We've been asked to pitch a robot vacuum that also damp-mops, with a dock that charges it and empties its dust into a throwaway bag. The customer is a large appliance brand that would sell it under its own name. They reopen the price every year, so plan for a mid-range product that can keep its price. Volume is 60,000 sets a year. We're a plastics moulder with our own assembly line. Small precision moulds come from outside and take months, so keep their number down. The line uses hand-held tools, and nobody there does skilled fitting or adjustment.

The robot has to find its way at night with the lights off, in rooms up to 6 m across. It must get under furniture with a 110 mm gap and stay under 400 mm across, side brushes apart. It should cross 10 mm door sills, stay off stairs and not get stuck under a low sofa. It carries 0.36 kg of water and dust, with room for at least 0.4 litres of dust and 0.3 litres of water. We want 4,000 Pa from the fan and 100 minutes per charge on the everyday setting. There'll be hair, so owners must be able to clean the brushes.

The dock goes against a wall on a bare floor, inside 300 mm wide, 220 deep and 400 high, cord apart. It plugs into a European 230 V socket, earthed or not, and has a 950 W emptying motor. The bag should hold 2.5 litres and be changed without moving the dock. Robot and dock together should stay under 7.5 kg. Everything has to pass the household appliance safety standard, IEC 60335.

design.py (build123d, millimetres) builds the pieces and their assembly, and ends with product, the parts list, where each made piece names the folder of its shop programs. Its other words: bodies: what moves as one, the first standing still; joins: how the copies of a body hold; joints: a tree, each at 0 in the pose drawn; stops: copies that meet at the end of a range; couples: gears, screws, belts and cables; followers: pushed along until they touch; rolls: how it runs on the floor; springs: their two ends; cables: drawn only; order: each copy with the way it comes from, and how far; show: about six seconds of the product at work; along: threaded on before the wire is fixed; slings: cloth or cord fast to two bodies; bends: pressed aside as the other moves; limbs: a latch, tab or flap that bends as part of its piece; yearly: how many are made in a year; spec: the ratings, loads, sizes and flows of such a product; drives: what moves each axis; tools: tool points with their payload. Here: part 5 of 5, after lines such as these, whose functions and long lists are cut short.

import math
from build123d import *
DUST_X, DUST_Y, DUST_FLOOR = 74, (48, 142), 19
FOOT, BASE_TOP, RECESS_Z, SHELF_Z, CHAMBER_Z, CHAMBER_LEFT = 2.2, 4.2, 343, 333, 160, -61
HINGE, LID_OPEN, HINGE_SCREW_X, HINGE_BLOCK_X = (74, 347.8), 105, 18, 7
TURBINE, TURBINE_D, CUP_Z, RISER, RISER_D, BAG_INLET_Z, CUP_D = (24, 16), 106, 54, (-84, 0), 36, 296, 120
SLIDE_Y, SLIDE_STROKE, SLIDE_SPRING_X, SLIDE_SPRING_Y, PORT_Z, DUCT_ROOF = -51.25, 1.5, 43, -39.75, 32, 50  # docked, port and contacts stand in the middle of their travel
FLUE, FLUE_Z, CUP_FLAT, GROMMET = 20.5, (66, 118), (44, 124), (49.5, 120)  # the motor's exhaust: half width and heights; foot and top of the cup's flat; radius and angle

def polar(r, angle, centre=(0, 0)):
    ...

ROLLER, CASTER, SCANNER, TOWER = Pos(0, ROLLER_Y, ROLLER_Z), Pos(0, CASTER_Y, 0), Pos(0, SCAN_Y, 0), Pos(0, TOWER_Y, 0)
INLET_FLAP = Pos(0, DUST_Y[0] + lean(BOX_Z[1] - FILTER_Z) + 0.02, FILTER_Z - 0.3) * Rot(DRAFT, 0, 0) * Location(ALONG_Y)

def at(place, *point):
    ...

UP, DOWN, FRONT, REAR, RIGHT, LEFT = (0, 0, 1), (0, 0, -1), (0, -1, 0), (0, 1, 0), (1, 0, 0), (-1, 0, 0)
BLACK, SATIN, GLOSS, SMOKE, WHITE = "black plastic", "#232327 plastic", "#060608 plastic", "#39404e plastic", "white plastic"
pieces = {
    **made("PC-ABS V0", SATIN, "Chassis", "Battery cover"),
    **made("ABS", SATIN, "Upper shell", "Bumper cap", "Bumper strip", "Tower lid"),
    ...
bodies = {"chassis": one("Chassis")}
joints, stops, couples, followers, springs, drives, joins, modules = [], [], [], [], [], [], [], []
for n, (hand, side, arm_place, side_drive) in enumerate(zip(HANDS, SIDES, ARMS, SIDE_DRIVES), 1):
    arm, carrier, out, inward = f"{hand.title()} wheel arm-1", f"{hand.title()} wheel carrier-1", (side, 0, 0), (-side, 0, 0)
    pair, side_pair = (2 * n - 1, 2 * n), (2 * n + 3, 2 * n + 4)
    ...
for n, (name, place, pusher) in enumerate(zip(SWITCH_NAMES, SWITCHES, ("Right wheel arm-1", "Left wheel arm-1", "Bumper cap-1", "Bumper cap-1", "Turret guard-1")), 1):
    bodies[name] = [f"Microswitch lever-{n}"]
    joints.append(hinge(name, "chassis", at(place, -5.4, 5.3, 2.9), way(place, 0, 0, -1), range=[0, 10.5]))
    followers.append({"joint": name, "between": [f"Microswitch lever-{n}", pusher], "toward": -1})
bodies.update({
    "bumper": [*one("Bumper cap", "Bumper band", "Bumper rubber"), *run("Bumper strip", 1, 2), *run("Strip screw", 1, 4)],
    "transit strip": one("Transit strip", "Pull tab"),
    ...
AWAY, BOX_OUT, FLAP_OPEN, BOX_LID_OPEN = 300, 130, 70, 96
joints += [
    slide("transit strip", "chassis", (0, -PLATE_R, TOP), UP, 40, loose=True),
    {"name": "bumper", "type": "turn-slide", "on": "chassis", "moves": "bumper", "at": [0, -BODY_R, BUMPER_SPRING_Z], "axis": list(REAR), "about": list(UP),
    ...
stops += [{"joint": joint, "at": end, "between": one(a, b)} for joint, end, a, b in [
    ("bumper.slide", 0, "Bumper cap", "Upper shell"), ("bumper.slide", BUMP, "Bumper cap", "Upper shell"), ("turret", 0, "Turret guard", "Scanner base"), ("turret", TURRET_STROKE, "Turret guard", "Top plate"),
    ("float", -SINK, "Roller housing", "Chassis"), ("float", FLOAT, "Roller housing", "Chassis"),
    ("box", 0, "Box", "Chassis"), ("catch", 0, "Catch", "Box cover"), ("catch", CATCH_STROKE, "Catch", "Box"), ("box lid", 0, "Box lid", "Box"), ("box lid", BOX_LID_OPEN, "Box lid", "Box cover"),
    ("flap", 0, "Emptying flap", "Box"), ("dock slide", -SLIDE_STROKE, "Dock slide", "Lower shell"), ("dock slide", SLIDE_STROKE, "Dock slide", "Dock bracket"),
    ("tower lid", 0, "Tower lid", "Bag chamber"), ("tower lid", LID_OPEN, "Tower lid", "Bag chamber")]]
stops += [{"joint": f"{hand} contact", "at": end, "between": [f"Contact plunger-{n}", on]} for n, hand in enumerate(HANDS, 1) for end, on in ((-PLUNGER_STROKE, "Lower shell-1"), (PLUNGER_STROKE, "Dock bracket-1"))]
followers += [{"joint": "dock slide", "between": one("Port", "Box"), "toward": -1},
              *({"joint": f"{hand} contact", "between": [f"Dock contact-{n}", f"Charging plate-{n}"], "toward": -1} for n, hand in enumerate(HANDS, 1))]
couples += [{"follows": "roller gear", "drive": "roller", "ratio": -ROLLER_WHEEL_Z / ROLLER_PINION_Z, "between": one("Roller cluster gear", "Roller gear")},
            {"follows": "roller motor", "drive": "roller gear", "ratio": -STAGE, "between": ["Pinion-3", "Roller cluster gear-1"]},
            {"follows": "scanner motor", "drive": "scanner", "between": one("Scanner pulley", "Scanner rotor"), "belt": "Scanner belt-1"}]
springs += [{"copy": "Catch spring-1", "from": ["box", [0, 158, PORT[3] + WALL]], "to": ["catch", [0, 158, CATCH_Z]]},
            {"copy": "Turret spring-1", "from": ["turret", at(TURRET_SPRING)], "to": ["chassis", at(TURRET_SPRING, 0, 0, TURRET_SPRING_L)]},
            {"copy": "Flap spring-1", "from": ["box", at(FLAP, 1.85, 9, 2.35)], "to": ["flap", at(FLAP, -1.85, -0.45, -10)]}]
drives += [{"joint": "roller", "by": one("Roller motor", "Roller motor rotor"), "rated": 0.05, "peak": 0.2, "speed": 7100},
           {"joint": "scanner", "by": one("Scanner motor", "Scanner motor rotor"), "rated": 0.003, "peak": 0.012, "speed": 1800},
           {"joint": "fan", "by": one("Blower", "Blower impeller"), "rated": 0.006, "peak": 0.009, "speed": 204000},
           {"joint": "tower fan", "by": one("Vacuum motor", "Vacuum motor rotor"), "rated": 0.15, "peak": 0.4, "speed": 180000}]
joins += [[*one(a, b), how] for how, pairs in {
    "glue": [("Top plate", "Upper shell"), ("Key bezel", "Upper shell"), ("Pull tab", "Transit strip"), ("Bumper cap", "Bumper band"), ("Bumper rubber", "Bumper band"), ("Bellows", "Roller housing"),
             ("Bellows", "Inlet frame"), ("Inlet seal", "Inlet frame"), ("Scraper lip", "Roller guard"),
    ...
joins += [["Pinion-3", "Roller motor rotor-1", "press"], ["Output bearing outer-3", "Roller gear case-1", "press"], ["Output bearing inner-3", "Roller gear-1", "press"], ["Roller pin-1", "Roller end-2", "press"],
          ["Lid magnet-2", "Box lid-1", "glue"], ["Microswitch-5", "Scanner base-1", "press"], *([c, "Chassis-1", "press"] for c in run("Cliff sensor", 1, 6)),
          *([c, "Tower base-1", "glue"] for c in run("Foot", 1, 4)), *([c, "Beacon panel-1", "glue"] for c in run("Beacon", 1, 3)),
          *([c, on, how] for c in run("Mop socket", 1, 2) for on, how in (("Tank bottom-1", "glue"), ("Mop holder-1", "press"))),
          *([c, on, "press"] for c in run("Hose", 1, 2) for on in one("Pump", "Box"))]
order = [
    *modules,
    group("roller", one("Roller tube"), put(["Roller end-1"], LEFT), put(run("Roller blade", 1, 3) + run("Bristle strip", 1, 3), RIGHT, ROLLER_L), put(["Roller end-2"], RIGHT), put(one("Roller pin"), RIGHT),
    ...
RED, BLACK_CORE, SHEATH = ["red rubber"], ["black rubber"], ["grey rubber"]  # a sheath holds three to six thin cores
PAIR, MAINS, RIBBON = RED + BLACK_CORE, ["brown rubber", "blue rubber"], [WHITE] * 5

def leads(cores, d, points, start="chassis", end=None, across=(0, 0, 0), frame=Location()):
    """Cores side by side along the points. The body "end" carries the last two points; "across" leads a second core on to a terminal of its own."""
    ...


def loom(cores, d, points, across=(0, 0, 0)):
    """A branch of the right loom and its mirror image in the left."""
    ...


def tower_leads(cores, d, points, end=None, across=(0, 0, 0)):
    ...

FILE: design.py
# Rails
#   230 V, 4.3 A: mains cord to the tower's control board (fuse, relay); from there to the vacuum motor and the power supply. Double insulated, no earth.
#   24 V, 1.25 A: power supply to the control board, the dock contacts, the box's plates, the spring contacts and the main board's charger; the side socket feeds the same charger.
#   16.8 V, 1 A: the BQ24650 charger, straight to the pack; it needs neither the processor nor the power switch.
#   14.4 V, 3.6 A (6 A fuse): battery through its spring contacts and the power switch, which cuts every drive, to the main board.
#   5 V, 3 A: TPS5430 on the main board, for scanner, pump and speaker. 3.3 V, 0.8 A: AMS1117, for processor, mapping computer, encoders and sensors.
# Drivers and inputs, each with its cable below
#   Wheel motors: a DRV8870 bridge each, limited to 0.6 A or 0.6 N m; their Hall encoders on timer inputs. Blower: its own driver, set by PWM, with a speed line.
#   Roller, side brushes, scanner motor, pump, UV lamp and cliff emitters: an AO3400A each, 5 A, with a freewheeling diode on the motors.
#   Each brush has a shunt, and the processor stops it when it jams; the roller also has a resettable fuse of 1.1 A.
#   The processor stops wheels, brushes and UV lamp when a wheel drops.
#   Range finder (through the coil pair) and keys: the mapping computer. Index, cliff, obstacle and dock sensors, and the five switches: processor inputs.
#   Vacuum motor: the control board's 16 A relay, which stays open without a bag; beacons and indicator: its outputs.
cables = [
    # Battery (plus, thermistor, minus), power switch, charging socket, and the spring contacts to the box
    *leads(RED + [WHITE] + BLACK_CORE, 1.8, [(-51, -94, 65.5), (-51, -79, 65.5), (-51, -71, 61.5), (-51, -68, 52.5), (-51, -68, 39)]),
    *leads(RED + RED, 1.8, [(-92, -100, 66), (-116.5, -100, 66), (-126.5, -91, 66), (-127.5, -73.5, 66.5), (-103, -23.5, 69), (-102.5, 20, 69), (-113.5, 38.5, 64.5), (-117, 45, 62),
          (-123.5, 70, 47.5), (-124.5, 77.5, 37.5), (-124.5, 77.5, 27.4)], across=(0, -4, 0)),
    *leads(PAIR, 1.2, [(-92, -108, 66), (-112.5, -108, 66), (-126, -82.5, 68), (-110.5, -34, 68.5), (-103, -19, 69.5), (-102.5, 20.5, 67.5), (-111.5, 37, 63.5), (-115.5, 42.5, 61),
          (-124.5, 55.5, 52.5), (-129, 62, 40.5), (-129, 62, 30)]),
    *leads(SHEATH, 3, [(-91, -84, 63), (-91, -80.5, 63), (-91, -72.5, 63), (-96, -8.5, 66.5), (-100, 34.5, 63), (-100, 39.9, 63)]),
    # Wheel motors with their encoders, roller motor, blower with its PWM and speed lines
    *leads(SHEATH + PAIR, 1.1, [(94, -84, 63), (94, -81, 63), (92, -64.5, 64.5), (86.5, -51, 65.5), (81.5, -46, 62.5), (68.5, -45.5, 44.5), (69, -45.5, 39), (73, -45.5, 35.5),
          (80, -45.5, 35.5)], end="right arm"),
    *leads(SHEATH + PAIR, 1.1, [(-73, -84, 63), (-73, -77.5, 63), (-72, -68.5, 61), (-62, -52.5, 46.5), (-64, -47.5, 39.5), (-69.5, -45.5, 36), (-78, -45.5, 35.5), (-80, -45.5, 35.5)],
          end="left arm"),
    *leads(PAIR, 1.2, [(-38, -84, 63), (-38, -76, 63), (-39, -72, 61), (-44.5, -64, 46.5), (-43, -58, 39.5), (-28.5, -33.5, 35.5), (-26, -22, 38), (-31.5, -15, 40), (-46.2, -15, 40)],
          end="float", across=(0, 11.7, 14)),
    *leads(PAIR[::-1], 1.4, [(77.5, -92, 64), (77.5, -82, 64), (75, -72, 64), (73.5, -65.5, 58), (73.5, -66, 44.5), (73.5, -78, 35.5), (71, -98, 36.5), (62.5, -107, 37.5), (50.5, -109, 38),
          (44, -103.5, 38), (44, -90, 38)]),
    *leads([WHITE] * 2, 0.9, [(72.5, -92, 64), (72.5, -82, 64), (72.5, -75.5, 62.5), (72.5, -72, 57), (72.5, -72.5, 47), (71.5, -81, 39.5), (68.5, -96.5, 38), (61, -104, 38), (51.5, -105.5, 38),
          (47, -101.5, 38), (47, -89.8, 38)]),
    # Scanner: sending coil, motor, index sensor and turret switch, each with a loop that lets the top be lifted 120 mm to plug it in; on the head, receiving coil to range finder
    *leads(RED + [WHITE] + BLACK_CORE, 0.8, [(-8, -84, 62.7), (-8, -79, 62.7), (-8, -73, 55), (-8, -67, 42), (-9, -52, 38), (-10, -26, 38), (-10, -17, 43), (-9, -25, 48), (-8, -44, 47), (-4, -51, 46.5),
          (0, -44, 46.5), (0, -28, 48), (0, -22, 54.5), (0, -22, 62)]),
    *leads(PAIR, 0.8, [(-11, -84, 62.7), (-11, -80, 62.7), (-13, -75, 55), (-15, -69, 42), (-17, -54, 38), (-18, -32, 39), (-22, -26, 41), (-25, -34, 42), (-25, -58, 39.5), (-31, -69, 37.5),
          (-37.5, -65, 37), (-39.6, -61.6, 39.5), (-39.6, -61.6, 44.2)], across=(11.4, 11.4, 0)),
    *leads(SHEATH, 1.2, [(-5, -84, 62.7), (-5, -79, 62.7), (-4.5, -73, 55), (-4, -67, 41), (-4, -52, 37), (-4, -26, 37), (-5, -18, 41), (-6, -26, 44), (-13, -46, 43.5), (-13.5, -53, 48),
          (-13, -46, 52.5), (-8, -16, 52.5), (-2, -2, 51), (0, 2.8, 55.5), (0, 2.8, 61)]),
    *leads(PAIR, 0.8, [(-9.5, -84, 62.7), (-9.5, -80, 62.7), (-11, -74, 54), (-12, -68, 41), (-13.5, -53, 37), (-14.5, -26, 36), (-15, -17, 41), (-16, -26, 46), (-17.5, -42, 46), (-18, -48, 50.5),
          (-17.5, -42, 55), (-16.5, -10, 55.5), (-15.5, 22, 56.5), (-15.5, 29, 60), (-15.5, 26.5, 64), (-15.5, 23.4, 64)]),
    *leads(RED + [WHITE] + BLACK_CORE, 0.6, [(0, -22, 70), (0, -22, 73), (0, -19, 77.5)], "scanner"),
    # UV lamp, speaker, keys (with a loop like the scanner's) and middle obstacle sensor
    *leads(PAIR, 0.8, [(30, -84, 62.7), (30, -79.5, 62.7), (28, -75, 62), (20, -69.5, 58.5), (12.5, -63, 52.5), (11, -53, 44.5), (11, -40.5, 36), (11, -30, 28), (11, -28, 22.5),
          (11, -28, 18)]),
    *leads(PAIR, 0.8, [(100, -104, 63), (115, -104, 63), (112.5, -88.5, 70), (97.5, -47.5, 66), (100.5, 22, 67.5), (111, 37, 63.5), (124, 42.5, 61), (129.5, 44, 52), (130, 44.5, 24),
          (130.5, 50, 17.5), (131, 56, 16.4), (131, 61.2, 16.2)]),
    *leads(RIBBON, 0.8, [(10, -84, 62), (10, -81.5, 62), (7.5, -78, 55), (5, -75, 44), (5, -66, 39), (5, -23, 39), (5, -16, 45), (5, -23, 51.5), (5, -64, 51.5), (6, -73, 57), (9.5, -76, 65.5),
          (10, -80, 69), (10, -87, 69)]),
    *leads(SHEATH, 1.5, [(0, -146, 62.7), (0, -155.3, 62.7)]),
    # In the box: charging plates and pump
    *leads(BLACK_CORE, 1.2, [(-103, 52.1, 62), (-103, 57, 64), (-103, 61, 65.2), (-102, 72, 64.8), (-98, 112, 64.6), (-81, 137, 64.6), (-60, 147.5, 64.8)], "box"),
    *leads(RED, 1.2, [(-100, 52.1, 62), (-100, 57, 64), (-100, 61, 65.2), (-99.5, 72, 64.8), (-94, 110, 64.4), (-75, 137, 64.2), (-56, 145.5, 64), (-45, 150, 64), (-33, 152, 64.4), (-12, 152, 64.4),
          (12, 152, 64.4), (33, 152, 64.4), (46, 152.5, 64.8)], "box"),
    *leads(PAIR, 0.8, [(-97, 52.1, 60), (-96, 56.5, 60), (-93, 60, 60), (-87.5, 63, 58), (-86, 63.5, 53)], "box"),
    # The two looms: side brush motor, drop switch, front cliff sensor, obstacle sensor, side cliff sensor and from there the rear one, dock receiver
    *loom(PAIR, 0.8, [(78, -127, 62.7), (88, -127, 62.7), (92.5, -127, 55), (87.5, -123.5, 49), (76, -120, 55), (72.5, -119.5, 56), (69.5, -119.5, 56)], across=(-16.7, -12.8, 0)),
    *loom(PAIR, 0.8, [(78, -117, 62.7), (87.5, -117, 62.7), (97, -109.5, 64.5), (103.5, -90.5, 66.5), (104.5, -76.5, 68), (102.5, -32.5, 70.5), (114.5, -23, 68.5), (121, -26, 64.5),
          (122.5, -31.5, 62.4), (122.5, -36.1, 62.4)]),
    *loom(SHEATH, 1.5, [(78, -125, 62.7), (79.5, -125, 62.7), (89, -125.5, 62.5), (93.5, -126.5, 54.5), (89, -123.5, 43), (81, -116.5, 39), (69.5, -107.5, 40.5), (52.5, -106, 42),
          (36.5, -120, 40.5), (31.5, -142.5, 35), (31, -146, 29), (31, -146, 24)]),
    *loom(SHEATH, 1.5, [(78, -123, 62.7), (80, -123, 62.7), (90.5, -124, 62), (93.5, -126, 52.5), (82.5, -116.5, 42), (90, -107, 53), (99.8, -119, 53)]),
    *loom(SHEATH, 1.5, [(78, -121, 62.7), (81.5, -121, 62.7), (89.5, -118, 63.5), (141.5, -62.5, 65.5), (145.5, -54, 64.5), (148, -44.5, 61.5), (151, -25, 44.5), (151, -20, 26),
          (151, -20, 21)]),
    *loom(SHEATH, 1.5, [(151, -15.5, 21), (151, -15.5, 26), (152, -9, 35), (154, 6, 39), (155.5, 27, 35), (155.5, 33.5, 26), (155.5, 33.5, 21)]),
    *loom(SHEATH, 1.5, [(78, -119, 62.7), (90, -119, 62.7), (93.5, -107.5, 66), (82, -51, 66.5), (89, 5, 66.5), (104, 27.5, 66.5), (118, 47.5, 63.5), (126, 70, 60), (130, 88, 57),
          (129, 96, 45), (126, 102, 41.5), (124.4, 104.4, 45), (124.4, 104.4, 50)]),
    # Mains cord; its cores from the bushing to the control board, and on to the power supply and the vacuum motor
    *tower_leads(BLACK_CORE, 6, [(40, 159, 18), (40, 99.4, 16), (40, 84.5, 16)]),
    *tower_leads(MAINS, 2.2, [(40, 84.5, 16), (40, 76, 16), (39, 62, 20), (36, 56, 32), (27, 63, 44), (16, 70, 43), (12, 72, 33), (12, 72, 18)]),
    *tower_leads(MAINS, 1.8, [(12, 60, 18), (12, 60, 26), (17, 57, 34), (30, 48, 36), (46, 52, 39), (59, 57, 37), (63.5, 58, 29), (63.5, 58, 23)]),
    *tower_leads(MAINS, 2.2, [(12, 48, 18), (12, 48, 27), (6, 53, 38), (*polar(*GROMMET, TURBINE), 50), (*polar(*GROMMET, TURBINE), 58), (-1.5, 59, 68), (0, 57.5, 78), (7, 56, 83), (17, 56, 83)]),
    # 24 V to the control board and the dock contacts
    *tower_leads(PAIR, 1.4, [(72, -10, 23), (72, -10, 38), (63, -3, 48), (43, 17.5, 45), (29, 32.5, 41), (-9, 42, 38), (-30.5, 55, 42.5), (-39, 69.5, 43.5), (-42, 78, 35), (-42, 78, 20)]),
    *tower_leads(RED, 1.6, [(-48, 38, 20), (-48, 38, 34), (-38, 33, 41), (0, 26.5, 28), (30, 26.5, 28), (38, 14, 30), (42, -14, 40), (50, -27, 40), (57, -37, 38), (57, -44, 38),
          (57, -50.7, 45), (57, -50.7, 53.6)], "right contact"),
    *tower_leads(BLACK_CORE, 1.6, [(-52, 38, 20), (-52, 38, 24.5), (-53, 36, 35), (-53, 28.5, 50), (-52.5, 17.5, 58.5), (-54, -17, 57.5), (-55, -27, 48), (-57, -37, 38.5), (-57, -44, 38),
          (-57, -50.7, 45), (-57, -50.7, 53.6)], "left contact"),
    # Beacons, indicator and bag sensor
    *tower_leads(PAIR, 0.8, [(-60, -43, 96.5), (-60, -39, 96.5), (-60.5, -31, 95.5), (-60, -16, 89.5), (-58.5, 11, 65.5), (-55, 19.5, 57.5), (-50.5, 27.5, 48.5), (-45, 34.5, 37),
          (-43, 38, 26), (-43, 38, 20)], across=(1.6, 0, 0)),
    *tower_leads(PAIR, 0.8, [(-2, -43, 96.5), (-6, -41, 96.5), (-13, -37, 94.5), (-33.5, -16.5, 72.5), (-39, 0.5, 62.5), (-40.5, 18.5, 55), (-40.5, 26.5, 49), (-40, 35, 36), (-43, 38, 27),
          (-43, 38, 20)], across=(3.6, 0, 0)),
    *tower_leads(PAIR, 0.8, [(60, -43, 96.5), (60, -39.5, 96.5), (61, -36, 95.5), (64.5, -32.5, 86), (64, -36, 60), (58.5, -33.5, 48.5), (44, -12, 36), (39, 15, 34), (30, 27, 34),
          (0, 28, 36), (-28, 33.5, 40), (-43, 38, 28), (-43, 38, 20)], across=(5.6, 0, 0)),
    *tower_leads(PAIR, 0.8, [(-30, 38, 20), (-30, 38, 24), (-32, 35, 38), (-40, 22, 73.5), (-45, -8, 109), (-56.5, -26, 128.5), (-56, -32.5, 138), (-50, -40, 143.5), (0, -73.5, 144),
          (0, -83, 144)]),
    *tower_leads(RED + [WHITE] + BLACK_CORE, 0.8, [(-66.3, -6, 321), (-66.3, -14, 321), (-68, -25, 318), (-70, -31.5, 305), (-67, -30, 162), (-58, -26, 132.5), (-43.5, -8, 108),
          (-40, 21.5, 73), (-32, 33.5, 38.5), (-30.2, 38, 26), (-30.2, 38, 20)], across=(2.6, 0, 0))]

product = {
    "name": "Laser robot vacuum and mop with self-emptying tower", "yearly": 60000,
    "pieces": pieces, "bodies": bodies, "joins": joins, "joints": joints, "stops": stops, "couples": couples, "followers": followers, "springs": springs, "drives": drives, "cables": cables,
    "rolls": {"along": list(FRONT), "wheels": [["right wheel", "Tyre-1"], ["left wheel", "Tyre-2"], ["caster roller", "Caster roller-1"]]},
    "bends": [[f"Tuft-{k}", f"Tyre-{(k + 2) // 3}"] for k in range(1, 7)], "slings": [["Bellows-1", "float", "chassis"]],
    "limbs": [{"name": "inlet flap", "of": "Inlet flap-1", "box": [[-30, -25, -1], [30, -2.5, 1.5]], "at": at(INLET_FLAP, 0, -2.5, 0.25), "axis": list(RIGHT), "range": [0, 70]}],
    "tools": [{"on": "Box-1", "at": [0, 100, 40], "payload_kg": 0.36}],
    "order": order,
    "show": [{"move": {"roll": AWAY, "tower": AWAY, "scanner": 720, "fan": 1080, "roller": 720, "right brush": -360, "left brush": 360}, "seconds": 1.8, "steady": True},
             {"move": {"roll": 0, "tower": 0, "scanner": 1440, "fan": 2160, "roller": 1440, "right brush": -720, "left brush": 720}, "seconds": 1.8, "steady": True},
             {"move": {"flap": FLAP_OPEN, "tower fan": 360}, "seconds": 0.5}, {"move": {"flap": 0, "tower lid": LID_OPEN}, "seconds": 0.8}, {"move": {"tower lid": 0}, "seconds": 0.6}],
    "spec": {"grams": 6400, "volts": 230, "watts": 950,
             "flows": [{"of": "air", "in": [0, DUST_Y[1] - 10, PORT_Z], "out": at(TOWER, CHAMBER_LEFT + 20, 0, BAG_INLET_Z), "open": {"flap": FLAP_OPEN}, "bore": 12}]}}  # bin to bag
